**Front-mounted string blossom thinner with camera mast**

**Who and why**
- Apple growers must remove surplus blossom within a few days. Whirling cords do it, and a camera reads each tree so that a cab computer can set the spindle's speed.
- We sell through dealers, who fit the machine to many makes of narrow tractor and repair it with hand tools.
- 100 machines a year.

**Work**
- Cord band at least 2.0 m high; cords reach at least 0.55 m from the spindle's axis.
- Spindle 150 to 450 rpm, 93 N m.
- Adjustable from the cab while driving: at least 350 mm sideways, and 12° of lean each way. The spindle's line reaches at least 1.1 m from the tractor's middle.
- A branch may press with 300 N anywhere along the cord band, from any side.
- The camera sits at least 2.3 m above the ground, sees blossom before the cords arrive, and stays upright when the spindle leans. A satellite receiver needs open sky.

**Limits**
- Top no higher than 3.4 m when carried 300 mm off the ground (hail nets).
- No more than 160 kg without hoses and oil.
- Stands alone when parked, at any setting, on an 8.5° slope (ISO 4254-1).
- Stops from the cab and at the machine, even if one contact on the machine sticks.

**Fits to**
- ISO 730 front linkage. Category I: pins 22 and 19 mm, span 683, height 460. Category II: pins 28 and 25.4 mm, span 825, height 610.
- Oil: 25 l/min at up to 210 bar. ISO 7241-A female sockets: half inch for pressure, three-quarter inch for free return.
- 12 V, fused at 15 A; CAN from the cab computer.

**Maker**
- A steel fabricator of orchard implements. The deburring drum takes pieces up to 300 mm; longer edges are broken by hand.

---

Heights are from the machine's underside, which is carried 300 mm above the ground.

**What loads the machine**

1. **The branch governs.** The highest cord is at 2,575 mm. A push of 300 N there gives 300 × 2.425 = 728 N m about the sideways slide at 150 mm. Weight matters less: frame and spindle together are about 66 kg.

**Holding a tall spindle**

2. **A C-frame, with the spindle held at both ends.** A free-standing spindle needs no post, but its lower bearings would have to take over 700 N m. Held at both ends, the spindle's worst bending is at mid-height: 300 × 2.49 / 4 = 187 N m. The post carries the rest.

3. **The post stands 690 mm from the spindle.** The cords sweep 632.5 mm, which leaves 37.5 mm to the post's face. It is a 60 × 40 × 4 tube in S355, with its depth along the direction of travel. At the arm's top the moment is 300 × 2.381 = 714 N m, and 714,000 / 10,300 mm³ = 69 MPa; a push from the side bends the post across its 40 mm, most where the tilt cylinder holds it, with 300 × 1,830 / 8,150 mm³ = 67 MPa. I expect more at the weld's toe, which is to be tested.

4. **The post passes through the lower arm's top and stands on a web inside.** The moment becomes a couple 54.5 mm apart, or 13.1 kN. A rib across the arm and the arm's end wall close this end to a box, so that it can't rack.

**Leaning and shifting**

5. **The tilt pin sits between spindle and post,** 360 mm from one and 330 from the other, close to the frame's centre of gravity. A pin at the post's foot would load the cylinder all the time with at least 66 × 9.81 × 0.33 = 214 N m.

6. **Tilt cylinder 32/20, stroke 265, at 70 bar.** It pulls 490 mm² × 7 = 3.43 kN. Its shortest lever, at one end of travel, is 466 mm: 1.60 kN m. The need is at most 728 N m from a branch and 66 × 9.81 × 1.3 × sin 15° = 218 from weight. The stroke's ends are the stops, at ±15°.

7. **Pin of 40 mm, 42CrMo4, in two bronze bushes.** The branch bends it with 728,000 / 6,240 mm³ = 117 MPa; the steel yields at 650 or more. It is hardened, ground and chromed, and greased from the front.

8. **The slide is a fork of two tubes.** A single 60 mm tube is simpler, but its 20 mm pads could stand only 40 mm apart. At a friction of 0.15, the branch would cause 2 × 728 / 0.040 × 0.15 = 5.5 kN of drag, and the shift cylinder pulls 4.9 kN at 100 bar. With the pads on two tubes, 82 mm apart, the drag is 2.7 kN. The overhung weight adds less than 1 kN, and the push's turning about the vertical another 0.5 kN. The cylinder pulls 97 mm behind the slide tube's middle, which adds 0.6 kN. That makes up to 4.8 of 4.9 kN at a guessed friction, so the drag has to be measured; if it is higher, the relief valve must be set above 100 bar.

9. **Twelve acetal pads, half of them adjustable.** Jack bolts set these from outside with the slide in place, so a dealer can take up wear. Deck, webs, apron and floor form a closed box from guide to headstock, because the overhung weight twists it.

**Turning the cords**

10. **A 50 cm³ orbital motor, direct, inside the lower arm.** At 450 rpm it takes 22.5 of the 25 l/min. It gives 93 N m at 140 bar and 120 at its 180 bar relief. A motor on top would put over 5 kg and two thick hoses at 2.7 m.

11. **The motor rides on the spindle.** There is no height for a flexible coupling. A torque arm with a rubber bush holds the case: 120 / 0.147 = 816 N. Both bearings align themselves, so a bending frame doesn't bend the shaft.

12. **Thirty equal strips with nine cords each.** At 450 rpm a 7 g cord pulls 0.007 × 47.1² × 0.33 = 5 N on its moulded root. One strip length means one mould for 3,000 strips a year. Four screws release a strip in the field.

**Seeing the row**

13. **The mast stands on the slide, not on the C-frame.** It follows the side shift but doesn't lean. It is at the end away from the row and 310 mm ahead of the spindle, and the camera looks forward and toward the trees.

**Oil, stop and parking**

14. **One aluminium manifold with four ISO 4401-03 stations** is bolted behind the headstock. Separate line valves would need a hose between each pair. A priority flow regulator sets the spindle's speed; pilot checks hold both cylinders.

15. **Different return tip.** The three-quarter-inch male tip can't enter a half-inch socket, so the hoses can't be swapped.

16. **Two relays in series feed all coils.** Each has its own contact in the stop button. With the coils off, the oil goes to tank.

17. **Two drawn-up legs and a folding stand.** The stand hangs under the slide's outer end, so it follows the weight and the machine can be parked at any setting.

**Making 100 a year**

- Plates, arms and headstock: laser cut and folded, then welded. Walls stand clear at the corners so that they fold without touching.
- Plates up to 300 mm are tumbled. Headstock, webs, arms and pan are brushed on both sides to 0.3 mm.
- Pivot sleeve and hub are welded in with stock in their bores, then bored, because welding pulls them out of line.
- Spindle tube: reamed at both ends for pressed stubs, then straightened to 0.2 mm run-out.
- Camera hood: sintered PA12, which needs no mould at this volume.
- Manifold and camera clamp: milled aluminium. Torque plate: laser cut from aluminium, then bored and milled.
- Bought: motor, cylinders, valves, bearings, seal, hoses, camera, receiver, stop button.

**Hoses and leads**

- The two motor hoses and the speed sensor's lead leave a notch in the lower arm and loop under the slide in a burst sleeve. A clamp inside the notch takes the loop's pull.
- Camera and receiver leads are tied behind the mast and unplug at the top.
- Everything for the tractor passes one ring on the headstock.

**Assembly and service**

1. Weld and coat headstock with bed, slide, C-frame, top arm and mast.
2. Fit pads and shift cylinder; push the slide in from the row side and set the jack bolts.
3. Hang the C-frame on its pin, grease it, and pin the tilt cylinder.
4. Lower the spindle in, fit the top bearing and top arm, then screw on the strips, sorted by weight.
5. Fit pulse wheel, motor, sensor and hoses from below, then the pan.
6. Add manifold, control box, hitch pins, legs, stand and mast; lay the hoses, flush and test.

For service, the pan comes off, one clamp screw is slackened, and the motor comes out downward while the spindle stays in.

**Check against the brief**

- Cord band 2.0 m: met, 2.24 m between outer cords. Reach 0.55 m: met, 0.63 m.
- 450 rpm and 93 N m: each met, by flow and by pressure; both at once, with the motor's leakage, to be tested. Smooth running from 150 rpm: to be tested. I estimate the frame's first modes at 195 to 235 rpm, inside the range. I keep the slender post and rely on straightening and balance; if they don't calm it, the post must be stiffened. Lost cords will shake it, so damaged strips must be changed at once, in opposite pairs. The driver may not notice them in time, so before release the C-frame must get a vibration sensor that stops the spindle before the shaking can crack a weld. It belongs high on the post, where the frame sways most; its lead has to be worked out, down the post and past tilt and side shift to the control box, which has no free gland. Its limit has to be found by test, and thick branches may trip it.
- Side shift 350 mm: met, 400. Spindle line 1.1 m: met, 1.246 m at full reach.
- Lean 12°: met, 15° each way.
- Branch 300 N: tilt and pin meet it at the top cord; the slide's drag is still open, and the post's foot weld is to be tested. The lower arm, which the branch twists with up to 728 N m, has to be worked out before release; if it is too weak, a plate must close it below between pin and post.
- Camera 2.3 m: met, about 2.7 m. Sees blossom first: met, its line of sight crosses the spindle's path about 1.9 m ahead of the spindle, and the cords reach 0.63 m. Upright: met. Open sky: the receiver is the mast's highest piece, but the C-frame's top stands 170 mm higher to one side; reception is to be tested.
- Height 3.4 m: met, 3.07 m at the worst lean.
- Mass 160 kg: **missed**. I aimed at 157 kg, but my estimate is 180 kg without hoses and oil, of which 72 kg is headstock, bed and valves. Before release the machine must lose at least 20 kg, mainly through thinner plate in headstock, bed and top arm; the lower arm is open below and twists under a branch, so it keeps its thickness. With 3 mm instead of 5 in headstock, sill and deck, 5 instead of 8 in webs and spine, and 2 instead of 3 in the top arm, the plate saves 9.8 + 3.2 + 1.2 = 14 kg; the other 6 have to be found elsewhere. Strength, the frame's modes and the parking angle then have to be worked out again, and the machine weighed. The model still has the thicker plate and lacks the vibration sensor.
- Parking at 8.5°: to be tested. I estimate the centre of gravity 710 mm up and 146 mm inside the feet: atan(146 / 710) = 11.6°.
- Stop with one contact stuck: to be tested; the second relay is there for it. Stop from the cab: its key cuts the feed to both relays' coils, also to be tested.
- Linkage: met, drawn to the sizes of both categories. Sockets: met, one male tip of each size. 12 V: met, the coils draw at most 6 of 15 A. CAN: met, its pair is in the cab lead. Oil at 210 bar: the manifold's walls have to be worked out.
- There is no breakaway. A hard blow from the front bends the post or the tilt pin. This stays open: a shear bolt or sprung hinge must be designed, or the buyer asked whether he takes the machine without.

design.py (build123d, millimetres) builds the pieces and their assembly, and ends with product, the parts list, where each made piece names the folder of its shop programs. Its other words: bodies: what moves as one, the first standing still; joins: how the copies of a body hold; joints: a tree, each at 0 in the pose drawn; after: joints that move first; holds_by: the pair that keeps a setting, or hand, or load; loops: pins that close a linkage; cables: drawn only; order: each copy with the way it comes from, and how far; show: about six seconds of the product at work; stands: false if it is held, hung or bolted down; mounted: what a wall, door or bench holds; comes_out: pulls right out; slack: loose by nature, but captive; part_of: the larger machine; carries: the load of its use; yearly: how many are made in a year; spec: the ratings, loads, sizes and flows of such a product; turn: leaves its place by turning; drives: what moves each axis; tools: tool points with their payload. Part 1 of 4:

FILE: design.py
"""Front-mounted string blossom thinner with camera mast: side shift, tilt and cord spindle, all hydraulic.

x runs across the tractor from the headstock's middle, y from the lower arm's front toward the tractor, z up from the pan's underside,
which the tractor carries about 300 above the ground.
"""
import math
from functools import cache

from build123d import *


# ---- Axes
SLIDE_Z = 150  # height of the slide and of the tilt pin
PIVOT_X = -666  # tilt pin
SPINDLE_X, PLANE_Y = -1026, 80  # spindle, post and both arms stand in one plane
POST_X = -336
SHIFT_OUT, SHIFT_IN = 220, 180  # 400 of travel
TILT = 15
SPINDLE_RPM = 450

# ---- Headstock; the hitch is to ISO 730, categories I and II
HEAD_Y, HEAD_Z = 650, 92
HEAD_W, HEAD_H, HEAD_D, HEAD_T, HEAD_R = 816, 698, 100, 5, 6
HEAD_SIDE, HEAD_SLOPE, NECK_W = 178, 48.5, 76
HEAD_BACK = HEAD_Y + HEAD_T
HITCH_Y, HITCH_Z = 715, 135
CAT1_SPAN, CAT1_HEIGHT, CAT1_LOW, CAT1_TOP = 683, 460, 22, 19
CAT2_SPAN, CAT2_HEIGHT, CAT2_LOW, CAT2_TOP = 825, 610, 28, 25.4
HITCH_PLAY, LUG_T, LUG_GAP = 0.4, 8, 56
LOW_CLIP_AT, LOW_LINCH_AT, TOP_CLIP_AT, TOP_LINCH_AT = -77.5, 66, 75, 160  # cross holes; the lower linch pins hang on the tractor's links
CLIP_HOLE, LINCH_HOLE, CLIP_HANGS = 5.5, 12, -150
PIN_SLOT_L, PIN_SLOT_W = 60, 40  # the top link pin's way to the category I hole, through both sloping flanges
STOP_Y, STOP_Z, STOP_HOLE = 731, 430, 22.3  # stop button, outside on the flange away from the spindle
HOSE_HOLE_X, HOSE_HOLE_Z, HOSE_HOLE_D = -15, 245, 50
WINDOW_X, WINDOW_Z, WINDOW_W, WINDOW_H, WINDOW_R = -24, 149, 92, 82, 12  # hose way under the deck
SILL_T, SILL_W, SPINE_D = 5, 80, 90  # ribs that carry the bed's moment to the hitch
BOSS_D, BOSS_L = 20, 16  # welded bosses for manifold, control box and hose clamp
RING_Y, RING_FOOT_Z, RING_LEAN, RING_STEM, RING_R, RING_WIRE, RING_TURN = 676, 612, 30, 192, 78, 8, 330
RING_BOSS_D, RING_BOSS_L, SOCKET_D, SOCKET_L, SOCKET_NECK, SOCKET_DEPTH, SOCKET_SCREW_AT = 22, 20, 20, 85, 69, 40, 77

# ---- Parking legs; in work they are drawn up, with their skids folded under the sill
LEG_X, LEG_Y, LEG_D, LEG_T, LEG_L, LEG_SOCKET_D = 285, 686, 42.4, 2.6, 300, 48.3
SKID_Z, SKID_L = 62, 540
KNEE_L, KNEE_W, KNEE_R, KNEE_T, VENT_D = 65, 52, 20, 5, 12  # a plate in the mitre keeps both tubes round
SKID_FOLDED, SKID_PARKED, LEG_PIN_TURN = 6, -100, 50  # headings; the pins are drawn slantwise toward the tractor
LEG_PIN_Z, LEG_PIN_D, LEG_PIN_GRIP, LEG_PIN_DRAW, LEG_DROP = 180, 10, 50, 56, 156  # parked, the lower hitch pins stand 250 above the ground
PARKED_Z = SKID_Z - LEG_DROP - LEG_D / 2

# ---- Stand under the slide's outer end, which follows the C-frame's weight at any shift; in work it lies folded behind the lower arm
STAND_X, STAND_Z, STAND_W, STAND_T = -690, 90, 40, 2.5
STAND_HEEL, STAND_MITRE = 25.5, 12  # its top end, which meets the slide tube when it is upright
STAND_FOOT_W, STAND_FOOT_L, STAND_FOOT_T = 56, 100, 5
STAND_LOCK, STAND_HOLE, CHEEK_T, CHEEK_EDGE = 45, 10.2, 4, 17  # a detent pin locks it up and down, so far from its pivot

# ---- Bed: deck, webs, apron and floor make a closed box; the webs reach forward as collars round the guide's ends
GUIDE_Y, GUIDE_W, GUIDE_T = 278, 100, 4
GUIDE_BACK, GUIDE_TOP = GUIDE_Y + GUIDE_W / 2, SLIDE_Z + GUIDE_W / 2
JAW_Y, JAW_W, JAW_T, COLLAR_PLAY = 198, 31, 10, 3  # two jaws guide the front tube
PAD_X, PAD_L, PAD_W, PAD_T, PAD_PLAY, PEG_D, PEG_TIGHT, PEG_L, PEG_PITCH = 120, 52, 20, 9.9, 0.1, 8, 0.09, 11, 32
FRONT_PAD_Y, REAR_PAD_Y, SPACER_T, JACK_PLATE_T, JACK_L = 208, 290, 6, 5, 20
WELD_NUT_H, WELD_NUT_PILOT = 6.5, 10.5  # DIN 929 M8
JACK_SEAT_W, JACK_SEAT_T = 40, 8  # tapped plates under the guide lead the lower jack bolts' load into the webs
DECK_T, DECK_Y, WING_Y, WING_X = 5, 300, 500, 208
WEB_X, WEB_Z, WEB_T, APRON_TOP = 147, 40, 8, 120
WEB_SCREW_Y, WEB_SCREW_Z = (440, 505), 180  # they hold the clips of the mast's leads
BED_FLOOR_T, HAND_HOLE_X, HAND_HOLE_AT, HAND_HOLE_W, HAND_HOLE_L = 3, 88, 60, 90, 96
APRON_SLOT_X, APRON_SLOT_Z, APRON_SLOT_W, APRON_SLOT_H, APRON_SLOT_R = 28, 72, 90, 48, 12

# ---- Slide
TUBE_W, TUBE_T = 60, 4
BEAM_Y, BEAM_W, BEAM_T = 195, 50, 3
BEAM_FRONT, TUBE_BACK = BEAM_Y - BEAM_W / 2, GUIDE_Y + TUBE_W / 2
SLIDE_LEFT, SLIDE_RIGHT, END_T = -727, 383, 12
BEAM_BOLT_Y, BEAM_BOLT, FLANGE_FRONT, TUBE_BOLT, TUBE_END_T = -37, 19, -48, 13, 15  # bolts of the mast's flange
HORN_X, HORN_T = -262, 25
STRAP_X, STRAP_W, STRAP_L, STRAP_T = -370, 60, 100, 8
PIN_D, PIN_PLAY, PIN_CHAMFER, PIN_THREAD, SLEEVE_D = 40, 0.09, 1, 20, 48  # tilt pin; its hard chrome takes 0.04 of the play
GREASE_AT, GREASE_D, GREASE_DEPTH, GREASE_OUT_D, GREASE_OUT_Z = 12, 5, 36, 4, 33  # through the pin to the room between the bushes
SLEEVE_PLUG_L, SLEEVE_PLUG_T, SLEEVE_PLUG_TIGHT = 10, 1.2, 0.3  # its thin skirt is drawn at its free size
CROSS_PIN_Y, CROSS_PIN_D, CROSS_PIN_L = 234, 8, 50
BUSH_D, BUSH_L, BUSH_T, BUSH_FLANGE = 44, 26, 2, 53
CAP_D, CAP_T, NIPPLE_TURN, NIPPLE_Z = 55, 14, 20, 6.5
CAP_ROOM_D, CAP_ROOM_H, NIPPLE_SPOT, NIPPLE_SEAT, NIPPLE_THREAD, NIPPLE_WAY = 30, 5.5, 10, 27, 8, 16

# ---- Cylinders, both 32/20
BORE, ROD, BARREL, EYE, EYE_PIN, PISTON, PORT_H = 32, 20, 42, 32, 16, 26, 31
SHOULDER_L, SHOULDER_SUNK, SHOULDER_PLAY = 30, 20, 0.02  # the tilt cylinder's screws stand that deep in their bosses
TILT_Y, TILT_FOOT_X, TILT_EYE_Z = 140, -132, 745
TILT_CLOSED, TILT_STROKE, TILT_NECK, TILT_FRONT, TILT_EYE_W, TILT_PORTS = 492, 265, 35, 428, 29, (62, 402)  # its stroke ends are the stops
SHIFT_CLOSED, SHIFT_NECK, SHIFT_FRONT, SHIFT_EYE_W, SHIFT_PORTS = 515, 24, 489, 19, (42, 462)
FORK_REACH, FORK_W, FORK_T, FORK_TAPPED_T, FORK_HOLE = 67, 40, 10, 15, 16.25
SHIFT_Y, SHIFT_FOOT_X = TUBE_BACK + FORK_REACH, WEB_X - FORK_REACH
SHIFT_EYE_X = SHIFT_FOOT_X - SHIFT_CLOSED - SHIFT_IN
EYE_BOSS_D, EYE_BOSS_L, EYE_BOSS_PILOT, EYE_BOSS_TIP, EYE_BOSS_THREAD = 30, 15, 24, 12, 21

# ---- C-frame
ARM_LEFT, ARM_RIGHT, ARM_W, ARM_Z, ARM_TOP, ARM_T, ARM_R = -1118, -288, 160, 90, 194, 4, 4
ARM_X, ARM_L = (ARM_LEFT + ARM_RIGHT) / 2, ARM_RIGHT - ARM_LEFT
HUB_D, HUB_FRONT, HUB_BACK = 54, -4, 163
NOTCH_Y, NOTCH_W, NOTCH_H, NOTCH_R = 100, 80, 40, 25  # the motor hoses leave here
HOSE_Y, HOSE_Z, SCALLOP_W, SCALLOP_H, SCALLOP_R = 98, 103, 70, 12, 10  # the pan's end wall is cut down under them
HOSE_CLAMP_X, HOSE_CLAMP, HOSE_PITCH, CLAMP_PLATE_T = -354, (30, 53, 13), 29, 3  # DIN 3015-3 group 2
P_CLIP_X = -810  # holds the sensor's lead
PAN_Z, PAN_KNEE, PAN_LIP, PAN_T, PAN_R, PAN_KNEE_R, PAN_SIDE, PAN_END = 0, 91, 19, 2, 6, 15, 10, 15
PAN_SCREW_Z, PAN_SCREW_PITCH, PAN_END_SCREW_Y, PAN_HOLE = 101, 254, 28, 6.5
PAN_REAR_SCREW_X = -430  # the last at the back stands clear of the horns, so that the pan comes off with the frame mounted
POST_W, POST_D, POST_T, POST_Z, POST_WEB_T = 40, 60, 4, 140, 5
POST_WEB_LEFT, POST_RIB_X = -380, -373  # web and rib close the arm's end to a box round the post's foot
RELIEF_W, RELIEF_DEPTH, RELIEF_R = 60, 5, 4  # in the web's end: no bead lies where the notch's trim sits, and the box drains
SIDE_PAD_X, SIDE_PAD_W, SIDE_PAD_H, SIDE_PAD_T, SIDE_PAD_PITCH, SIDE_PAD_SINK = -322, 44, 76, 8.5, 44, 10
TOP_LEFT, TOP_RIGHT, TOP_W, TOP_Z, TOP_H, TOP_T, TOP_R, FLOOR_T = -1072, -310, 110, 2692, 48, 3, 3, 5
TOP_L, NOSE_L, NOSE_W = TOP_RIGHT - TOP_LEFT, 52, 56
SPIGOT_W, SPIGOT_D, SPIGOT_R, SPIGOT_Z, SPIGOT_BOLTS = 30, 50, 5, 2575, (2600, 2672)
GAP = 0.4  # between the walls at a folded corner
WELD_PLAY = 0.3  # of a piece in the hole in which it is welded
EDGE_BREAK = 0.3  # large plates whose cut edges a hand meets don't go in the tumbler, and are brushed on both sides
SHORT_EDGE, BEND_END = 30, 9  # shorter edges, at reliefs, tabs and screw holes, are drawn square, but for the open ends of the large bends

# ---- Spindle drive: both bearings align themselves, and the motor (SAE A two-bolt flange) rides on the spindle, held only by a torque arm
MOTOR_Z, MOTOR_PILOT, MOTOR_BOLTS, MOTOR_EAR, MOTOR_D, MOTOR_L = 146, 82.55, 106.4, 16, 87, 137
MOTOR_SHAFT, MOTOR_JOURNAL, MOTOR_SHAFT_L, MOTOR_PORT_Z, MOTOR_PORT_Y, MOTOR_PORT_FACE = 25, 30, 55, 100, 18, 47
KEY_B, KEY_H, KEY_L, KEY_Z = 8, 7, 32, 183
SHAFT_PLAY, SHAFT_THREAD, STUB_BORE = 0.03, 20, 33  # the shaft's seat is F7 for its k6
COLLET_D, COLLET_L, COLLET_SLOT = 33, 19, 10  # the stub ends in four fingers, which the pulse wheel's slit hub clamps on the shaft
TORQUE_PLATE_L, TORQUE_PLATE_W, TORQUE_PLATE_R, TORQUE_PLATE_T, TORQUE_EYE, TORQUE_BUSH, TORQUE_PIN_D = 132, 144, 50, 20, (140, -46), 40, 16
BUSH_SQUEEZE = 0.5  # the torque arm's rubber bush is drawn at its free size
FLANGE_D, FLANGE_T, FLANGE_PCD, FLANGE_PILOT, FLANGE_LIP = 145, 12, 112, 92, 69
BEARING_Z, BEARING = 180, (40, 80, 23)  # 2208
SEAL_Z, SEAL = 206, (50, 72, 8)
WHEEL_D, WHEEL_T, WHEEL_TEETH, WHEEL_NOTCH, WHEEL_ROOT, SENSOR_D, SENSOR_GAP, SENSOR_Z = 70, 5, 12, 10, 57, 8, 0.8, 157.5
WHEEL_HUB, WHEEL_SLIT, WHEEL_SCREW, WHEEL_SCREW_SINK = 56, 2, (8, 22, 11.5), 11  # the seat of its clamp screw
CHANNEL_W, CHANNEL_H = 12, 6  # in the torque plate: a hexagon key reaches the clamp screw from inside the arm
TOP_BEARING, TOP_FLOAT, TOP_FLANGE_D, TOP_FLANGE_T, TOP_PCD = (20, 47, 18), 1.5, 86, 6, 72  # 2204; its outer ring floats
TOP_BEARING_Z = TOP_Z - TOP_FLOAT - TOP_BEARING[2]

# ---- Spindle
CORE_D, CORE_T, CORE_Z, CORE_TOP = 50, 4, 230, 2660
STUB_Z, STUB_TOP, TOP_STUB_L = 155, 300, 52
STUB_SEAT, STUB_TIGHT, STUB_PIN_Z, TOP_STUB_PIN_Z = 42.5, 0.06, 270, 2635  # the stubs are pressed into the tube's reamed ends, and pinned
STRIP_Z, STRIP_L, STRIP_PITCH, TIERS, ROWS, FIRST_ROW = 302, 458, 462, 5, 6, 40
STRIP_W, STRIP_LOBE, STRIP_CROWN, STRIP_SEAT, STRIP_SCREW_PITCH, STRIP_SCREWS = 19, 23.5, 32.5, 31.5, 147, 4
STRIP_STEP_D, STRIP_STEP_L, STRIP_HEAD_D = 6, 6, 13  # the screws' shoulder seats on the tube, and their wide head squeezes the strip by 0.5
CORDS, CORD_PITCH, CORD_D, CORD_L, CORD_START = 9, 49, 3.5, 600, 27
CORD_ROOT_D, CORD_NECK_D, CORD_ROOT_L = 8, 5.5, 14
CORD_LEVEL, CORD_BOW, CORD_DROOP = 28, 300, 47
CORD_TRAIL = (70, 61, 50, 38, 21)

# ---- Mast and sensors
MAST_X, MAST_Y, MAST_D, MAST_T, MAST_R = 466, -230, 42.4, 2.6, 70
MAST_START, MAST_KNEE_Y, MAST_KNEE_Z, MAST_TOP = 300, 5, 510, 2522
MAST_SCREW_Z, MAST_TIES = 2507, (700, 1150, 1600, 2050)  # the leads are tied on behind the mast
MAST_CAP_D, MAST_CAP_T, RECEIVER_PCD = 70, 6, 58
RECEIVER_W, RECEIVER_H, RECEIVER_BASE, RECEIVER_TURN, RECEIVER_SOCKET = 100, 42, 5, 53, 33
PANE_W, PANE_H, PANE_T, PANE_X, PANE_Z = 28, 22, 2, -44, 25  # the receiver's status window
CAMERA_Z, CAMERA_YAW, CAMERA_PITCH = 2355, 225, 20
HOOD_L, HOOD_W, HOOD_H, HOOD_T, HOOD_R, HOOD_AHEAD = 108, 88, 196, 2.5, 20, 23
SADDLE_L, SADDLE_H, SADDLE_T, SADDLE_EAR, SADDLE_SPLIT, SADDLE_BOLTS, SADDLE_SCREWS, SADDLE_THREAD = 72, 30, 31, 12, 2, 58, 18, 15
CAMERA_L, CAMERA_W, CAMERA_H, CAMERA_UP, CAMERA_BASE, CAMERA_HOLES = 55, 54, 120, 24, 80, (28, 90)
SOCKET_H, PLUG_L, PLUG_GRIP, BOOT_HOLE = 12, 46, 8, 20  # M12 sockets and plugs

# ---- Manifold with four ISO 4401-03 faces
BLOCK_X, BLOCK_Z, BLOCK_W, BLOCK_L = 80, 220, 80, 210
BLOCK_BOLTS = [(x, y) for x in (-30, -1) for y in (-50, 50)]
STATIONS = {"spindle": 75, "shift": 25, "tilt": -25, "relief": -75}
SANDWICHES = {"spindle": 2, "shift": 1, "tilt": 2, "relief": 0}
# ISO 4401-03-02-0-05 as the standard gives it: on the mounting face from the top left screw, x to the right and y down
ISO_SCREWS, ISO_PIN = [(0, 0), (40.5, -0.75), (40.5, 31.75), (0, 31)], (33, 31.75)
ISO_PORTS = {"P": (21.5, 25.9), "T": (21.5, 5.1), "A": (12.7, 15.5), "B": (30.2, 15.5)}
NG6_HOLE, NG6_PIN_D, NG6_PIN_DEPTH, GALLERY_D = 6.5, 4, 4, 12
FEED_HOLE, FEED_SPOT_DEPTH = 6, 3  # the speed valve's steep P hole starts on a spot face, whose mouth stays within the standard's 7.5
GALLERIES = {"inlet": (24, 39), "P": (13, 18), "T": (-15, 18)}  # x, z
PORT_Z = {"A": 66, "B": 39}
G14, G38, G12, PORT_DEPTH = (13.16, 1.337), (16.66, 1.337), (20.96, 1.814), 13  # ISO 228 ports
SANDWICH_H, VALVE_L, VALVE_W, VALVE_H, VALVE_GRIP, FILTER_L, TANK_CHECK_L = 40, 66, 46, 50, 42, 95, 60

# ---- Hoses and leads
THIN_HOSE, THIN_BEND, THICK_HOSE, THICK_BEND = 13, 80, 18, 95  # EN 857 2SC: DN6 may bend to R75, DN10 to R90
STRAIGHT_L, ELBOW_H, LONG_ELBOW_H, ELBOW_L, FERRULE_DEPTH = 58, 44, 68, 56, 26  # hose ends
RETURN_NOSE, RETURN_RIDGE, RETURN_NECK = (29, 22), (31.5, 6), (28, 16)  # diameter and length on the ISO 7241-A three-quarter-inch tip
RETURN_HEX, RETURN_NUT, RETURN_STUD = (32, 23), (22, 16), (18, 20)  # its hexagon, the hose's swivel nut and the 12L stud (M18 x 1.5)
ELBOW_DIP = {"spindle": 10, "shift": 22, "tilt": 0}  # the work ports' elbows point forward through the headstock, and so far down
CAB_LEAD, CAMERA_LEAD, RECEIVER_LEAD, STOP_LEAD, THIN_LEAD, HOSE_SLEEVE = 9, 8, 6, 6, 5, 42
SLEEVED_FROM, SLEEVED_PITCH = -310, 20  # the burst sleeve begins inside the lower arm
TIE_W, TIE_T, TIE_HEAD = 4.8, 1.3, (7.9, 8, 5.6)
TRIM_T, TRIM_LIP = 1.5, 4

# ---- Control box
BOX_X, BOX_Z, BOX_L, BOX_W, BOX_H, BOX_T, BOX_R, BOX_RIM = -90, 400, 180, 140, 72, 1.5, 1.5, 20
BOX_EARS, BOX_EAR_W, BOX_EAR_T = (152, 204), 20, 4
LID_T, GASKET_T, GASKET_GAP = 2, 3, 2
LID_SCREWS = [(x, side * y) for x, y in ((-55, 81.5), (55, 81.5)) for side in (-1, 1)] + [(-101.5, 0), (101.5, 0)]
GLAND_Z, GLAND_THREAD, GLAND_PITCH, CAB_GLAND_X, SENSOR_GLAND_X = 18, 1.5, 20, -32, 20
BOARD_L, BOARD_W, BOARD_T, BOARD_Z, STANDOFF_D, STANDOFF_THREAD = 140, 116, 1.6, 10, 4.2, 4
BOARD_HOLES = [(x, side * y) for x, y in ((-62, 51), (-4, 51), (48, 40)) for side in (-1, 1)]
VALVE_LEADS = [GLAND_PITCH * (2.5 - k) for k in range(6)]
VALVE_PLUG_X, EDGE_PLUG_Y, STOP_PLUG = 60, 48, (-60, -20)

PITCH = {3: 0.5, 4: 0.7, 5: 0.8, 6: 1, 8: 1.25, 10: 1.5, 12: 1.75, 16: 2}
CLEAR = {3: 3.4, 4: 4.5, 5: 5.5, 6: 6.6, 8: 9, 10: 11, 12: 13.5}
EX, EY, EZ = Vector(1, 0, 0), Vector(0, 1, 0), Vector(0, 0, 1)
UP, DOWN = (Align.CENTER, Align.CENTER, Align.MIN), (Align.CENTER, Align.CENTER, Align.MAX)
SIDES = (-1, 1)


# ======== Helpers
def sin(a):
    return math.sin(math.radians(a))


def cos(a):
    return math.cos(math.radians(a))


def tan(a):
    return math.tan(math.radians(a))


def at(point, z_dir=EZ, x_dir=None):
    return Location(Plane(origin=point, x_dir=x_dir, z_dir=z_dir))


def heading(a):
    return Vector(cos(a), sin(a), 0)


def around(pcd, count, first=0):
    return [(pcd / 2 * cos(first + 360 * k / count), pcd / 2 * sin(first + 360 * k / count)) for k in range(count)]


def grid(length, width):
    return [(a * length / 2, b * width / 2) for a in SIDES for b in SIDES]


def contour(start, steps, edge=0.5, bore=False):
    """Points (radius, z) along steps (diameter, up to z[, chamfer]), with every outside corner chamfered."""
    way, points = -1 if bore else 1, []
    for k, (d, end, *own) in enumerate(steps):
        c, r = own[0] if own else edge, d / 2
        low = c and (k == 0 or way * (d - steps[k - 1][0]) > 2.2 * c)
        high = c and (k == len(steps) - 1 or way * (d - steps[k + 1][0]) > 2.2 * c)
        points += [(r - way * c, start), (r, start + c)] if low else [(r, start)]
        points += [(r, end - c), (r - way * c, end)] if high else [(r, end)]
        start = end
    return points


def half_section(outside, inside=None):
    inside = inside or [(0, outside[0][1]), (0, outside[-1][1])]
    with BuildSketch(Plane.XZ) as section:
        Polygon(*outside, *inside[::-1], align=None)
    return section.sketch


def rounded(corners, plane=Plane.XY):
    """An outline through corners (x, y[, radius])."""
    with BuildSketch(plane) as outline:
        Polygon(*[c[:2] for c in corners], align=None)
        for x, y, radius in (c for c in corners if len(c) == 3):
            fillet(outline.vertices().sort_by_distance((x, y, 0))[0], radius)
    return outline.sketch


@cache
def drilled(d, depth):
    """A blind hole from z = 0 down, with the drill's point."""
    with BuildPart() as hole:
        revolve(half_section([(0, -depth - d / 2 / tan(59)), (d / 2, -depth), (d / 2, 0)], [(0, 0)]), Axis.Z)
    return hole.part


@cache
def tapped(d, pitch, depth):
    """A blind thread, drilled three pitches deeper."""
    with BuildPart() as hole:
        add(drilled(round(d - pitch, 1), depth + 3 * pitch))
        Cylinder(d / 2, depth, align=DOWN)
    return hole.part


def fold(edge, angle, radius, t):
    """The plane of the wall beyond a bend. An edge's x runs along the bend, y out of the sheet, z into its thickness."""
    return edge * Pos(0, (radius + t) * sin(angle), (radius + t) * (1 - cos(angle))) * Rot(angle, 0, 0)


def flange(edge, length, angle, radius, t, wall):
    """A bend of that length on the edge, and the wall beyond it."""
    with BuildPart() as bent:
        with BuildSketch(Plane.XZ):
            Rectangle(length, t, align=(Align.CENTER, Align.MIN))
        revolve(axis=Axis((0, 0, radius + t), EX), revolution_arc=angle)
        extrude(rounded(wall, Plane(fold(Location(), angle, radius, t))), t, dir=(0, -sin(angle), cos(angle)))
    return bent.part.moved(edge)


def wall(left, right, height):
    return [(-left, 0), (right, 0), (right, height), (-left, height)]


def edge_of(a, b):
    """The edge from a to b of an outline that runs clockwise in the XY plane."""
    return at((Vector(a) + Vector(b)) / 2, EZ, Vector(b) - Vector(a))


def cut_edges(sheet, shortest=SHORT_EDGE):
    """Where a cut meets either side of the sheet; a chamfer runs on from there round the rounded corners."""
    faces = [(face, face.edges()) for face in sheet.faces()]
    square = lambda edge: abs(Vector.dot(*[face.normal_at(edge @ 0.5) for face, edges in faces if edge in edges])) < 0.5
    return sheet.edges().filter_by(lambda edge: edge.length > (SHORT_EDGE if edge.is_closed else shortest) and square(edge))


def box_section(w, h, t):
    with BuildSketch(Plane.YZ) as section:
        RectangleRounded(w, h, 2 * t)
        RectangleRounded(w - 2 * t, h - 2 * t, t, mode=Mode.SUBTRACT)
    return section.sketch


def bent_path(corners, radius):
    with BuildLine() as path:
        FilletPolyline(*corners, radius=radius)
    return path.wire()


# ======== Headstock
NECK_Z = HEAD_SIDE + (HEAD_W - NECK_W) / 2 * tan(HEAD_SLOPE)
HEADSTOCK = at((0, HEAD_Y, HEAD_Z), EY, -EX)


def on_slope(y, z):
    """On the outside of the right sloping flange; x runs up the slope."""
    x = HEAD_W / 2 - (z - HEAD_Z - HEAD_SIDE) / tan(HEAD_SLOPE)
    return at((x, y, z), (sin(HEAD_SLOPE), 0, cos(HEAD_SLOPE)), (-cos(HEAD_SLOPE), 0, sin(HEAD_SLOPE)))


def under_slope(x):
    """From the sill up to the sloping flange."""
    return HEAD_SIDE - SILL_T + (HEAD_W / 2 - x) * tan(HEAD_SLOPE) - HEAD_T / cos(HEAD_SLOPE) - WELD_PLAY


def make_headstock(brushed=True):
    """Lies on its front face; y is the height."""
    back, half_turn = HEAD_R + HEAD_T, (90 - HEAD_SLOPE) / 2
    knee = Vector(HEAD_W / 2 - back, HEAD_SIDE - back * tan(half_turn))
    neck = Vector(NECK_W / 2, NECK_Z - back / cos(HEAD_SLOPE))
    slope, relief, depth = (knee - neck).normalized(), 3, HEAD_D - back
    lap = relief + HEAD_R * tan(half_turn) - GAP / 2
    with BuildPart() as plate:
        right = [(neck.X, HEAD_H, 4), (neck.X, neck.Y), (knee.X, knee.Y), (knee.X, 0)]
        extrude(rounded(right[::-1] + [(-x, *rest) for x, *rest in right]), HEAD_T)
        a, b = neck + slope * relief, knee - slope * relief
        length = (b - a).length
        add(flange(edge_of(a, b), length, 90, HEAD_R, HEAD_T, wall(length / 2, length / 2 + lap, depth)))
        length = knee.Y - relief
        side = [(-length / 2 - lap, 0), (length / 2, 0), (length / 2, depth, 15), (-length / 2 - lap, depth)]
        add(flange(edge_of((knee.X, length), (knee.X, 0)), length, 90, HEAD_R, HEAD_T, side))
        with Locations(at((HEAD_W / 2, HITCH_Z - HEAD_Z, HITCH_Y - HEAD_Y), EX)):
            Hole((CAT2_LOW + HITCH_PLAY) / 2, 2 * HEAD_T)
        mirror(about=Plane.YZ)
        with BuildSketch(Plane(HEADSTOCK.inverse() * on_slope(HITCH_Y, HITCH_Z + CAT1_HEIGHT + HEAD_T / 2 * cos(HEAD_SLOPE)))):
            SlotOverall(PIN_SLOT_L, PIN_SLOT_W)
        slot = extrude(amount=-HEAD_T, mode=Mode.SUBTRACT)
        mirror(slot, about=Plane.YZ, mode=Mode.SUBTRACT)
        with Locations(HEADSTOCK.inverse() * on_slope(STOP_Y, STOP_Z)):
            Hole(STOP_HOLE / 2, 2 * HEAD_T)
        with BuildSketch():  # the front is seen from behind here, so x is turned round
            with Locations((-HOSE_HOLE_X, HOSE_HOLE_Z - HEAD_Z)):
                Circle(HOSE_HOLE_D / 2)
            with Locations((-WINDOW_X, WINDOW_Z - HEAD_Z)):
                RectangleRounded(WINDOW_W, WINDOW_H, WINDOW_R)
        extrude(amount=HEAD_T, mode=Mode.SUBTRACT)
        if brushed:
            chamfer(cut_edges(plate, BEND_END), EDGE_BREAK)
    return plate.part


def make_sill(brushed=True):
    """Origin in the middle of its front edge. It ends at the hitch lugs, so that the forks are open below."""
    half = (CAT1_SPAN - WELD_PLAY) / 2 - LUG_T
    with BuildPart() as sill:
        extrude(rounded([(half, 0), (half, SILL_W), (-half, SILL_W), (-half, 0)]), SILL_T)
        with Locations(*[(side * LEG_X, LEG_Y - HEAD_BACK) for side in SIDES]):
            Hole(LEG_D / 2 + 0.55)
        if brushed:
            chamfer(cut_edges(sill), EDGE_BREAK)
    return sill.part


def make_spine(brushed=True):
    """Stands on the sill in line with the right web, and ends under the sloping flange."""
    high, clip = under_slope(WEB_X + WEB_T), 2 * HEAD_R
    with BuildPart() as spine:
        extrude(rounded([(0, 0), (SILL_W, 0), (SPINE_D, 60, 20), (SPINE_D, 150, 20), (30, high), (clip, high), (0, high - clip)]), WEB_T)
        if brushed:
            chamfer(cut_edges(spine), EDGE_BREAK)
    return spine.part


def make_top_lug():
    """Origin in the category II hole."""
    front, top, low = HEAD_BACK - HITCH_Y, HEAD_Z + HEAD_H - 2 - HITCH_Z - CAT2_HEIGHT, CAT1_HEIGHT - CAT2_HEIGHT
    with BuildPart() as lug:
        extrude(rounded([(front, low - 70), (35, low - 30, 25), (35, top, 30), (front, top)]), LUG_T)
        Hole((CAT2_TOP + HITCH_PLAY) / 2)
        with Locations((0, low)):
            Hole((CAT1_TOP + HITCH_PLAY) / 2)
    return lug.part


def make_hitch_lug():  # inner cheek of the category I fork
    front, foot = HEAD_BACK - HITCH_Y, HEAD_Z - HITCH_Z
    with BuildPart() as lug:
        extrude(rounded([(front, foot), (32, foot, 12), (32, 28, 25), (front, 60)]), LUG_T)
        Hole((CAT1_LOW + HITCH_PLAY) / 2)
    return lug.part


# A lower pin lies in lug and flange, between its collar and an R-clip, and is drawn by hand for a category I link.
LOW_PIN = contour(-90, [(CAT1_LOW, -15, 1.5), (CAT2_LOW, 0.3, 1), (38, (CAT2_SPAN - HEAD_W) / 2), (CAT2_LOW, 76, 1), (CAT1_LOW, 94, 1)])
TOP_PIN = contour(-8, [(34, 0, 1), (CAT2_TOP, TOP_LINCH_AT - TOP_CLIP_AT, 1), (CAT1_TOP, 172, 1)])


def make_lower_hitch_pin():
    with BuildPart() as pin:
        revolve(half_section(LOW_PIN), Axis.Z)
        with Locations(at((0, 0, LOW_LINCH_AT), EX)):
            Hole(LINCH_HOLE / 2)
        with Locations(at((0, 0, LOW_CLIP_AT), EY)):
            Hole(CLIP_HOLE / 2)
    return pin.part


def make_top_link_pin():
    with BuildPart() as pin:
        revolve(half_section(TOP_PIN), Axis.Z)
        for z, d in ((TOP_CLIP_AT, CLIP_HOLE), (TOP_LINCH_AT, CLIP_HOLE)):
            with Locations(at((0, 0, z), EX)):
                Hole(d / 2)
    return pin.part


WELD_BOSS = contour(0, [(BOSS_D, BOSS_L)])


def make_weld_boss():
    with BuildPart() as boss:
        revolve(half_section(WELD_BOSS), Axis.Z)
        Hole(8 / 2)
    return boss.part


RING_MITRE = HEAD_SLOPE - RING_LEAN
RING_SOCKET = [(4, -15), (5, -14), (5, -3), (3.85, -3), (3.85, 0)] + contour(0, [(15, SOCKET_NECK), (SOCKET_D, SOCKET_L, 1)])


def make_ring_boss():
    with BuildPart() as boss:
        with Locations((0, 0, RING_BOSS_L)):
            Cylinder(RING_BOSS_D / 2, 2 * RING_BOSS_L, align=DOWN)
        split(bisect_by=Plane((0, 0, 0), z_dir=(-sin(RING_MITRE), 0, cos(RING_MITRE))))
        Hole(10 / 2)
    return boss.part


def make_ring_socket():
    with BuildPart() as socket:
        revolve(half_section(RING_SOCKET), Axis.Z)
        with Locations((0, 0, SOCKET_L)):
            add(drilled(RING_WIRE + 0.2, SOCKET_DEPTH), mode=Mode.SUBTRACT)
        with Locations(at((0, 0, SOCKET_SCREW_AT), EY)):
            Cylinder(6 / 2, 20, align=UP, mode=Mode.SUBTRACT)
    return socket.part


RING_START = RING_BOSS_L + SOCKET_L - SOCKET_DEPTH


def make_hose_ring():
    with BuildPart() as ring:
        with BuildLine(Plane.XZ) as path:
            Line((0, RING_START), (0, RING_STEM))
            CenterArc((-RING_R, RING_STEM), RING_R, 0, RING_TURN)
        with BuildSketch(Plane.XY.offset(RING_START)):
            Circle(RING_WIRE / 2)
        sweep(path=path.line)
    return ring.part


# ======== Parking legs
LEG_SOCKET_L, LEG_MITRE = under_slope(LEG_X), 45
KNEE_SET = KNEE_T / 2 / cos(LEG_MITRE)  # each tube ends so far from the corner
LEG_HOLES = [(LEG_PIN_Z - SKID_Z + drop, LEG_PIN_TURN - turn) for drop, turn in ((0, SKID_FOLDED), (LEG_DROP, SKID_PARKED))]  # height and heading


def leg_tube(d, low, high):
    with BuildPart() as tube:
        with BuildSketch(Plane.XY.offset(low)):
            Circle(d / 2)
            Circle(d / 2 - LEG_T, mode=Mode.SUBTRACT)
        extrude(amount=high - low)
    return tube.part


def make_leg_socket():
    """Stands on the sill, and is mitred under the sloping flange, which falls toward +x."""
    with BuildPart() as socket:
        add(leg_tube(LEG_SOCKET_D, 0, LEG_SOCKET_L + LEG_SOCKET_D))
        split(bisect_by=Plane((0, 0, LEG_SOCKET_L), z_dir=(sin(HEAD_SLOPE), 0, cos(HEAD_SLOPE))), keep=Keep.BOTTOM)
        with Locations(at((0, 0, LEG_PIN_Z - HEAD_Z - SILL_T), heading(LEG_PIN_TURN))):
            Hole((LEG_PIN_D + 0.2) / 2, LEG_SOCKET_D)
    return socket.part


def mitred_tube(length):
    """Origin in the knee's corner; the mitre's short side is at +x."""
    with BuildPart() as tube:
        add(leg_tube(LEG_D, -LEG_D, length))
        split(bisect_by=Plane((0, 0, KNEE_SET), z_dir=(-sin(LEG_MITRE), 0, cos(LEG_MITRE))))
    return tube.part


def make_leg():
    with BuildPart() as leg:
        add(mitred_tube(LEG_L))
        with Locations(*[at((0, 0, z), heading(turn)) for z, turn in LEG_HOLES]):
            Hole((LEG_PIN_D + 0.5) / 2, LEG_D)
    return leg.part


def make_skid():
    with BuildPart() as skid:
        add(mitred_tube(SKID_L))
        chamfer(skid.edges().group_by(Axis.Z)[-1], EDGE_BREAK)  # the open tip is deburred
    return skid.part


def vented_plate(length, width, radius, t):
    """Closes a tube that is galvanised."""
    with BuildPart() as plate:
        with BuildSketch():
            RectangleRounded(length, width, radius)
        extrude(amount=t)
        Hole(VENT_D / 2)
    return plate.part


def make_knee_plate():
    return vented_plate(KNEE_L, KNEE_W, KNEE_R, KNEE_T)


# ======== Stand; origin on its pivot, as it stands when parked
STAND_L, STAND_HOLES = STAND_Z - PARKED_Z - STAND_FOOT_T, (0, -STAND_LOCK)


def make_stand():
    with BuildPart() as stand:
        with BuildSketch(Plane.XY.offset(-STAND_L)):
            RectangleRounded(STAND_W, STAND_W, 2 * STAND_T)
            RectangleRounded(STAND_W - 2 * STAND_T, STAND_W - 2 * STAND_T, STAND_T, mode=Mode.SUBTRACT)
        extrude(amount=STAND_L + STAND_W)
        split(bisect_by=Plane((0, 0, STAND_HEEL), z_dir=(sin(STAND_MITRE), 0, cos(STAND_MITRE))), keep=Keep.BOTTOM)
        with Locations(*[at((0, 0, z), EY) for z in STAND_HOLES]):
            Hole(STAND_HOLE / 2, STAND_W)
    return stand.part


def make_stand_foot():
    return vented_plate(STAND_FOOT_W, STAND_FOOT_L, 10, STAND_FOOT_T)


CHEEK_HOLES = [(0, 0), (STAND_LOCK, 0), (0, -STAND_LOCK)]  # pivot, folded, parked


def make_stand_cheek():
    top, reach = SLIDE_Z - TUBE_W / 2 - STAND_Z, STAND_LOCK + CHEEK_EDGE
    with BuildPart() as cheek:
        extrude(rounded([(-CHEEK_EDGE, top), (-CHEEK_EDGE, -reach, 12), (10, -reach, 12), (reach, -10, 12), (reach, top)]), CHEEK_T)
        with Locations(*CHEEK_HOLES):
            Hole(STAND_HOLE / 2)
    return cheek.part


# ======== Bed and guide
# Each end of the guide has three pairs of pads: above and below the front tube, above and below the slide tube, and before and behind it.
# One pad of a pair lies on a spacer, and a jack bolt sets the other up to the tube from outside. (Place across the slide, way from the tube to the wall.)
FIXED_PADS = [(FRONT_PAD_Y, -EZ), (REAR_PAD_Y, EZ), (GUIDE_Y, -EY)]
SET_PADS = [(y, -way) for y, way in FIXED_PADS]
GUIDE_INSIDE, PEGS = GUIDE_W / 2 - GUIDE_T, [side * PAD_X + k * PEG_PITCH / 2 for side in SIDES for k in SIDES]
GUIDE_HOLES = [  # point on the outside, way out, diameter
    (Vector(x, y - GUIDE_Y, 0) + way * GUIDE_W / 2, way, d)
    for pads, places, d in ((FIXED_PADS[1:] + SET_PADS[1:], PEGS, PEG_D), (SET_PADS[1:], (-PAD_X, PAD_X), WELD_NUT_PILOT + 0.1))
    for y, way in pads for x in places
]


def make_guide():
    with BuildPart() as guide:
        extrude(box_section(GUIDE_W, GUIDE_W, GUIDE_T), WEB_X, both=True)
        for point, way, d in GUIDE_HOLES:
            with Locations(at(point, way)):
                Hole(d / 2, GUIDE_T + 1)
    return guide.part


def make_jaw(brushed=True):
    """Origin in the middle of its front edge. Above and below it is the same piece."""
    with BuildPart() as jaw:
        half = WEB_X + WEB_T
        extrude(rounded([(-half, 0, 3), (half, 0, 3), (half, JAW_W), (-half, JAW_W)]), JAW_T)
        with Locations(*[(x, FRONT_PAD_Y - JAW_Y) for x in PEGS]):
            Hole(PEG_D / 2)
        with Locations(*[(side * PAD_X, FRONT_PAD_Y - JAW_Y) for side in SIDES]):
            Hole(8 / 2)
        if brushed:
            chamfer(cut_edges(jaw), EDGE_BREAK)
    return jaw.part


def pad_outline():
    with BuildSketch() as outline:
        RectangleRounded(PAD_L, PAD_W, 3)
    return outline.sketch


def make_wear_pad():
    """Its two pegs take the drag; they are a push fit in the wall."""
    with BuildPart() as pad:
        extrude(pad_outline(), PAD_T)
        chamfer(pad.faces().sort_by(Axis.Z)[-1].edges(), 1)  # lead-in for the slide
        with GridLocations(PEG_PITCH, 0, 2, 1):
            Cylinder((PEG_D + PEG_TIGHT) / 2, PEG_L, align=DOWN)
        chamfer(pad.edges().group_by(Axis.Z)[0], 0.5)
    return pad.part


def pad_plate(t):
    with BuildPart() as plate:
        extrude(pad_outline(), t)
        with GridLocations(PEG_PITCH, 0, 2, 1):
            Hole((PEG_D + 0.5) / 2)
    return plate.part


def make_pad_shim():
    return pad_plate(SPACER_T)


def make_jack_plate():
    return pad_plate(JACK_PLATE_T)


def make_jack_seat():
    """Origin on the jack bolt. It is welded to the guide on three sides and to the web on the fourth; the pad's pegs end in its outer holes."""
    with BuildPart() as seat:
        with BuildSketch():
            RectangleRounded(2 * (WEB_X - PAD_X) - WELD_PLAY, JACK_SEAT_W, 3)
        extrude(amount=JACK_SEAT_T)
        with GridLocations(PEG_PITCH, 0, 2, 1):
            Hole((PEG_D + 0.5) / 2)
        Hole(8 / 2)
    return seat.part


def make_deck(brushed=True):
    """Origin on the headstock's face."""
    half, front, wing = WEB_X + WEB_T, DECK_Y - HEAD_Y, WING_Y - HEAD_Y
    with BuildPart() as deck:
        extrude(rounded([(-half, 0), (-half, front, 5), (half, front, 5), (half, wing, 5), (WING_X, wing, 8), (WING_X, 0)]), DECK_T)
        if brushed:
            chamfer(cut_edges(deck), EDGE_BREAK)
    return deck.part


def web_outline():
    """Origin on the guide's back, level with the slide. Its lips carry the jaws, and both tubes pass through it."""
    front, ledge, throat = JAW_Y - GUIDE_BACK, JAW_Y + JAW_W - GUIDE_BACK, BEAM_Y + BEAM_W / 2 + 2 * COLLAR_PLAY - GUIDE_BACK
    rear, low, top, gap = HEAD_Y - GUIDE_BACK, WEB_Z - SLIDE_Z, GUIDE_W / 2, TUBE_W / 2 + COLLAR_PLAY
    with BuildSketch() as outline:
        add(rounded([
            (front, -GUIDE_INSIDE), (ledge, -GUIDE_INSIDE), (ledge, -GUIDE_INSIDE - JAW_T), (0, low, 30), (95, low, 30), (rear, HEAD_Z - SLIDE_Z),
            (rear, top), (ledge, top), (ledge, GUIDE_INSIDE), (front, GUIDE_INSIDE), (front, gap), (throat, gap, 4), (throat, -gap, 4), (front, -gap),
        ]))
        with Locations((GUIDE_Y - GUIDE_BACK, 0)):
            RectangleRounded(2 * gap, 2 * gap, 10, mode=Mode.SUBTRACT)
    return outline.sketch


def make_right_web(brushed=True):
    """Takes the shift cylinder's thrust."""
    with BuildPart() as web:
        extrude(web_outline(), WEB_T)
        with Locations(*[(y - GUIDE_BACK, WEB_SCREW_Z - SLIDE_Z) for y in WEB_SCREW_Y]):
            Hole(CLEAR[4] / 2)
        if brushed:
            chamfer(cut_edges(web), EDGE_BREAK)
    return web.part


def make_left_web(brushed=True):
    with BuildPart() as web:
        with BuildSketch():
            add(web_outline())
            with Locations((80, 0)):
                RectangleRounded(120, 54, 14, mode=Mode.SUBTRACT)  # for the shift cylinder and its hose
        extrude(amount=WEB_T)
        if brushed:
            chamfer(cut_edges(web), EDGE_BREAK)
    return web.part


BED_FLOOR_RUN = Vector(0, HEAD_Y - GUIDE_BACK - DECK_T - 0.5, HEAD_Z - WEB_Z - WELD_PLAY)


def make_bed_floor(brushed=True):
    """Closes the bed from the apron's foot to the sill. Origin in the middle of its front edge."""
    with BuildPart() as floor:
        with BuildSketch():
            Rectangle(2 * WEB_X - WELD_PLAY, BED_FLOOR_RUN.length, align=(Align.CENTER, Align.MIN))
            with Locations(*[(side * HAND_HOLE_X, HAND_HOLE_AT) for side in SIDES]):
                RectangleRounded(HAND_HOLE_W, HAND_HOLE_L, 12, mode=Mode.SUBTRACT)  # for the rear jack bolts and the cylinder's screw
        extrude(amount=BED_FLOOR_T)
        if brushed:
            chamfer(cut_edges(floor), EDGE_BREAK)
    return floor.part

def make_apron():
    """Origin in the middle of the lower edge."""
    with BuildPart() as apron:
        with BuildSketch():
            Rectangle(2 * WEB_X, APRON_TOP - WEB_Z, align=(Align.CENTER, Align.MIN))
            with Locations((APRON_SLOT_X, APRON_SLOT_Z - WEB_Z)):
                RectangleRounded(APRON_SLOT_W, APRON_SLOT_H, APRON_SLOT_R, mode=Mode.SUBTRACT)
            for x, w in ((-67, 66), (-124, 26)):
                with Locations((x, 26)):
                    RectangleRounded(w, 32, 4, mode=Mode.SUBTRACT)
        extrude(amount=DECK_T)
    return apron.part


def fork_outline():
    with BuildSketch() as outline:
        Circle(FORK_W / 2)
        Rectangle(FORK_REACH, FORK_W, align=(Align.MAX, Align.CENTER))
    return outline.sketch


def make_fork_lug():
    with BuildPart() as lug:
        extrude(fork_outline(), FORK_T)
        Hole(FORK_HOLE / 2)
    return lug.part


def make_tapped_lug():
    with BuildPart() as lug:
        extrude(fork_outline(), FORK_TAPPED_T)
        Hole(12 / 2)
    return lug.part


# ======== Slide; its tubes have their origin on the tilt pin
def make_slide_tube():
    with BuildPart() as tube:
        extrude(box_section(TUBE_W, TUBE_W, TUBE_T).moved(Pos(SLIDE_LEFT - PIVOT_X, 0, 0)), SLIDE_RIGHT - SLIDE_LEFT)
        with Locations(at((0, 0, 0), EY)):
            Hole((SLEEVE_D + WELD_PLAY) / 2)
    return tube.part


def make_front_tube():
    with BuildPart() as tube:
        extrude(box_section(BEAM_W, TUBE_W, BEAM_T).moved(Pos(SLIDE_LEFT - PIVOT_X, 0, 0)), SLIDE_RIGHT - END_T - SLIDE_LEFT)
        with Locations(at((0, 0, 0), EY)):
            Hole((SLEEVE_D + WELD_PLAY) / 2)
        with Locations(at((TILT_FOOT_X - PIVOT_X, 0, 0), EY)):
            Hole((EYE_BOSS_D + WELD_PLAY) / 2)
    return tube.part


def make_horn():
    with BuildPart() as horn:
        extrude(rounded([(0, 0), (0, 3), (-30, 38, 20), (-80, 38, 30), (-135, 3), (-135, 0)]), HORN_T)
    return horn.part


def make_tie_strap():  # one above and one below; they stop the slide 5 past the cylinder's stroke
    with BuildPart() as strap:
        with BuildSketch():
            RectangleRounded(STRAP_W, STRAP_L, 6)
        extrude(amount=STRAP_T)
    return strap.part


BEAM_BOLTS = [(BEAM_BOLT_Y, side * BEAM_BOLT) for side in SIDES]


def end_outline(rear):
    with BuildSketch() as outline:
        with Locations(((FLANGE_FRONT + rear) / 2, 0)):
            RectangleRounded(rear - FLANGE_FRONT, TUBE_W, 6)
    return outline.sketch


def make_beam_flange():
    with BuildPart() as plate:
        extrude(end_outline(BEAM_W / 2 + 4), END_T)
        Hole((MAST_D + 0.8) / 2)
        with Locations(*BEAM_BOLTS):
            Hole(CLEAR[8] / 2)
    return plate.part


def make_tube_end():
    with BuildPart() as plate:
        with BuildSketch():
            RectangleRounded(TUBE_W - 2 * TUBE_T - WELD_PLAY, TUBE_W - 2 * TUBE_T - WELD_PLAY, TUBE_T + 1)
        extrude(amount=TUBE_END_T)
        with GridLocations(0, 2 * TUBE_BOLT, 1, 2):
            Hole(8 / 2)
    return plate.part


SLEEVE_FRONT, SLEEVE_BACK = HUB_BACK + BUSH_T + 0.2, TUBE_BACK + 5
PIN_FRONT = HUB_FRONT - BUSH_T - 0.2
SLEEVE_L, HUB_L, PIN_L = SLEEVE_BACK - SLEEVE_FRONT, HUB_BACK - HUB_FRONT, SLEEVE_BACK - SLEEVE_PLUG_L - PIN_FRONT
SLEEVE = contour(0, [(SLEEVE_D, SLEEVE_L)]), contour(0, [(PIN_D, SLEEVE_L)], 1, bore=True)  # both are bored through after welding
HUB = contour(0, [(HUB_D, HUB_L)]), contour(0, [(BUSH_D, HUB_L)], 1, bore=True)
TILT_PIN = contour(0, [(PIN_D - PIN_PLAY, PIN_L)], PIN_CHAMFER)
CAP = (
    [(CAP_D / 2 - 0.5, 0), (CAP_D / 2, 0.5), (CAP_D / 2, CAP_T - 2), (CAP_D / 2 - 2, CAP_T)],
    contour(0, [(CAP_ROOM_D, CAP_ROOM_H), (CLEAR[8], CAP_T - 4.5)], 0) + [(9, CAP_T)],
)
NIPPLE = at((NIPPLE_SEAT, 0, NIPPLE_Z), EX, EZ)
POST_BOSS = contour(-POST_D, [(EYE_BOSS_TIP, POST_T + WELD_PLAY - POST_D), (EYE_BOSS_PILOT, 0), (EYE_BOSS_D, EYE_BOSS_L)])
SLIDE_BOSS = contour(-BEAM_W, [(EYE_BOSS_D, EYE_BOSS_L)])


def make_pivot_sleeve():
    with BuildPart() as sleeve:
        revolve(half_section(*SLEEVE), Axis.Z)
        with Locations(at((0, 0, CROSS_PIN_Y - SLEEVE_FRONT), EX)):
            Hole(CROSS_PIN_D / 2)
    return sleeve.part


def make_tilt_pin():
    with BuildPart() as pin:
        revolve(half_section(TILT_PIN), Axis.Z)
        with Locations(at((0, 0, 0), -EZ)):
            add(tapped(8, PITCH[8], PIN_THREAD), mode=Mode.SUBTRACT)
        with Locations(at((GREASE_AT, 0, 0), -EZ)):
            add(drilled(GREASE_D, GREASE_DEPTH), mode=Mode.SUBTRACT)
        with Locations(at((PIN_D / 2, 0, GREASE_OUT_Z), EX)):
            add(drilled(GREASE_OUT_D, PIN_D / 2 - GREASE_AT), mode=Mode.SUBTRACT)
        with Locations(at((0, 0, CROSS_PIN_Y - PIN_FRONT), EX)):
            Hole(CROSS_PIN_D / 2)
    return pin.part


def make_pivot_cap():
    """The room in its back leads the grease from the nipple to the pin's hole, however it is turned."""
    with BuildPart() as cap:
        revolve(half_section(*CAP), Axis.Z)
        with Locations(NIPPLE):
            Cylinder(NIPPLE_SPOT / 2, 1, align=UP, mode=Mode.SUBTRACT)
            Cylinder(6 / 2, NIPPLE_THREAD, align=DOWN, mode=Mode.SUBTRACT)
            add(drilled(6 - PITCH[6], NIPPLE_WAY), mode=Mode.SUBTRACT)
    return cap.part


def eye_boss(outside):
    """The bore carries the shoulder of the cylinder's screw, so that its thread is not bent."""
    with BuildPart() as boss:
        revolve(half_section(outside), Axis.Z)
        with Locations((0, 0, EYE_BOSS_L)):
            CounterSinkHole(EYE_PIN / 2, EYE_PIN / 2 + 0.4, SHOULDER_SUNK, 90)
        with Locations((0, 0, EYE_BOSS_L - SHOULDER_SUNK)):
            add(tapped(12, PITCH[12], EYE_BOSS_THREAD), mode=Mode.SUBTRACT)
    return boss.part


def make_slide_boss():
    """Welded through both walls of the front tube."""
    return eye_boss(SLIDE_BOSS)


def make_post_boss():
    """Welded through both walls of the post."""
    return eye_boss(POST_BOSS)


# ======== C-frame
LOWER_ARM, PAN = at((ARM_X, PLANE_Y, ARM_TOP), -EZ, EX), Pos(ARM_X, PLANE_Y, PAN_Z)
PAN_SCREWS = [ARM_X + PAN_SCREW_PITCH * (k - 1.5) for k in range(4)]
PAN_FIXINGS = [  # point on the arm's outside, way out
    *[(Vector(x, PLANE_Y + side * ARM_W / 2, PAN_SCREW_Z), EY * side) for side, row in zip(SIDES, (PAN_SCREWS, [*PAN_SCREWS[:-1], PAN_REAR_SCREW_X])) for x in row],
    (Vector(ARM_RIGHT, PAN_END_SCREW_Y, PAN_SCREW_Z), EX),
]
FLANGE_SCREWS, TOP_SCREWS = around(FLANGE_PCD, 4, 45), around(TOP_PCD, 4, 45)


def make_lower_arm(brushed=True):
    """Lies on its top; z points down and y to the front."""
    back = ARM_R + ARM_T
    a, b, depth = ARM_L / 2 - back, ARM_W / 2 - back, ARM_TOP - ARM_Z - back
    with BuildPart() as arm:
        Box(2 * a, 2 * b, ARM_T, align=UP)
        for side in SIDES:
            add(flange(edge_of((-side * a, side * b), (side * a, side * b)), 2 * a, 90, ARM_R, ARM_T, wall(ARM_L / 2, ARM_L / 2, depth)))
            add(flange(edge_of((side * a, side * b), (side * a, -side * b)), 2 * b, 90, ARM_R, ARM_T, wall(b + ARM_R - GAP, b + ARM_R - GAP, depth)))
        with BuildSketch():
            with Locations((SPINDLE_X - ARM_X, 0)):
                Circle((FLANGE_PILOT + 0.5) / 2)
                with Locations(*FLANGE_SCREWS):
                    Circle(CLEAR[8] / 2)
            with Locations((P_CLIP_X - ARM_X, -clip_reach(THIN_LEAD))):
                Circle(4 / 2)
            with Locations((POST_X - ARM_X, 0)):
                RectangleRounded(POST_W + WELD_PLAY, POST_D + WELD_PLAY, 2 * POST_T)
        extrude(amount=ARM_T, mode=Mode.SUBTRACT)
        with Locations(at((PIVOT_X - ARM_X, 0, ARM_TOP - SLIDE_Z), EY)):
            Hole((HUB_D + WELD_PLAY) / 2)
        with Locations(*[LOWER_ARM.inverse() * at(point, way) for point, way in PAN_FIXINGS]):
            Hole(PAN_HOLE / 2, ARM_T + 1)
        with Locations(*[at((SIDE_PAD_X - ARM_X, -ARM_W / 2, ARM_TOP - SLIDE_Z + side * SIDE_PAD_PITCH / 2), -EY) for side in SIDES]):
            Hole(4 / 2, ARM_T + 1)
        with BuildSketch(Plane.YZ.offset(ARM_L / 2)):
            with Locations((PLANE_Y - NOTCH_Y, ARM_TOP - ARM_Z)):
                RectangleRounded(NOTCH_W, 2 * NOTCH_H, NOTCH_R)
        extrude(amount=-ARM_T, mode=Mode.SUBTRACT)
        if brushed:
            edges = cut_edges(arm, BEND_END)
            inside = edges.filter_by(Axis.Z).filter_by_position(Axis.X, -ARM_L / 2 + GAP, ARM_L / 2 - GAP)  # these lie inside the box's corners
            chamfer(edges - inside, EDGE_BREAK)
    return arm.part


CLINCH_D, PAN_PLAY = 6.4, 0.05  # the pan's walls are free at the corners and spring to the arm's
PAN_HIGH, PAN_END_SET = PAN_KNEE - PAN_Z, (PAN_R + PAN_T) * tan((90 - PAN_END) / 2)
PAN_RIM_X = ARM_L / 2 - ARM_T - PAN_PLAY
PAN_FOOT_X = PAN_RIM_X - PAN_HIGH * tan(PAN_END)
PAN_END_H = PAN_HIGH / cos(PAN_END) - PAN_END_SET - (PAN_KNEE_R + PAN_T) * tan(PAN_END / 2)
SCALLOP = fold(at((PAN_FOOT_X - PAN_END_SET, HOSE_Y - PLANE_Y, 0), EZ, -EY), 90 - PAN_END, PAN_R, PAN_T) * Pos(0, PAN_END_H, 0)  # on the end wall's top edge


def make_pan(brushed=True):
    """Origin under the middle of the floor; the open corners drain it."""
    rim_y, side_set = ARM_W / 2 - ARM_T - PAN_PLAY, (PAN_R + PAN_T) * tan((90 - PAN_SIDE) / 2)
    a, b = PAN_FOOT_X - PAN_END_SET, rim_y - PAN_HIGH * tan(PAN_SIDE) - side_set
    side_h = PAN_HIGH / cos(PAN_SIDE) - side_set - (PAN_KNEE_R + PAN_T) * tan(PAN_SIDE / 2)
    with BuildPart() as pan:
        Box(2 * a, 2 * b, PAN_T, align=UP)
        for side in SIDES:
            edge = edge_of((-side * a, side * b), (side * a, side * b))
            low, top = PAN_FOOT_X, PAN_RIM_X - GAP
            add(flange(edge, 2 * a, 90 - PAN_SIDE, PAN_R, PAN_T, [(-low, 0), (low, 0), (top, side_h), (-top, side_h)]))
            knee = fold(edge, 90 - PAN_SIDE, PAN_R, PAN_T) * Pos(0, side_h, 0)
            add(flange(knee, 2 * top, PAN_SIDE, PAN_KNEE_R, PAN_T, [(-top, 0), (top, 0), (top, PAN_LIP, 4), (-top, PAN_LIP, 4)]))
            edge = edge_of((side * a, side * b), (side * a, -side * b))
            low, top = b, rim_y - PAN_T - 3 * GAP  # it ends under the knee, where the side walls still lean in
            add(flange(edge, 2 * b, 90 - PAN_END, PAN_R, PAN_T, [(-low, 0), (low, 0), (top, PAN_END_H), (-top, PAN_END_H)]))
        knee = fold(edge, 90 - PAN_END, PAN_R, PAN_T) * Pos(PLANE_Y - PAN_END_SCREW_Y, PAN_END_H, 0)
        add(flange(knee, 32, PAN_END, PAN_KNEE_R, PAN_T, [(-16, 0), (16, 0), (16, PAN_LIP, 4), (-16, PAN_LIP, 4)]))
        with BuildSketch(Plane(SCALLOP)):
            RectangleRounded(SCALLOP_W, 2 * SCALLOP_H, SCALLOP_R)
        extrude(amount=PAN_T, mode=Mode.SUBTRACT)
        with Locations(*[PAN.inverse() * at(point, way) for point, way in PAN_FIXINGS]):
            Hole(CLINCH_D / 2, ARM_T + 2 * PAN_T)
        if brushed:
            chamfer(cut_edges(pan), EDGE_BREAK)
    return pan.part


def make_pivot_hub():
    with BuildPart() as hub:
        revolve(half_section(*HUB), Axis.Z)
    return hub.part


def make_post():
    """Along x from its foot; y is the depth."""
    with BuildPart() as post:
        extrude(box_section(POST_D, POST_W, POST_T), TOP_Z - POST_Z)
        with Locations(*[at((z - POST_Z, 0, POST_W / 2), EZ) for z in SPIGOT_BOLTS]):
            Hole(CLEAR[8] / 2, 2 * POST_T)
        with Locations(at((TILT_EYE_Z - POST_Z, -POST_D / 2, 0), -EY)):
            Hole((EYE_BOSS_PILOT + WELD_PLAY) / 2, 2 * POST_T)
            Hole((EYE_BOSS_TIP + WELD_PLAY) / 2, POST_D + 1)
    return post.part


ARM_INSIDE = ARM_W - 2 * ARM_T - WELD_PLAY


def make_post_web():
    """Origin under the post. It is welded from below to both side walls and to the end wall."""
    left, right, half = POST_WEB_LEFT - POST_X, ARM_RIGHT - ARM_T - WELD_PLAY / 2 - POST_X, ARM_INSIDE / 2
    with BuildPart() as web:
        with BuildSketch():
            add(rounded([(left, -half, 3), (right, -half, 3), (right, half, 3), (left, half, 3)]))
            with Locations((right, NOTCH_Y - PLANE_Y)):
                RectangleRounded(2 * RELIEF_DEPTH, RELIEF_W, RELIEF_R, mode=Mode.SUBTRACT)
        extrude(amount=POST_WEB_T)
        Hole(12 / 2)  # drain
    return web.part
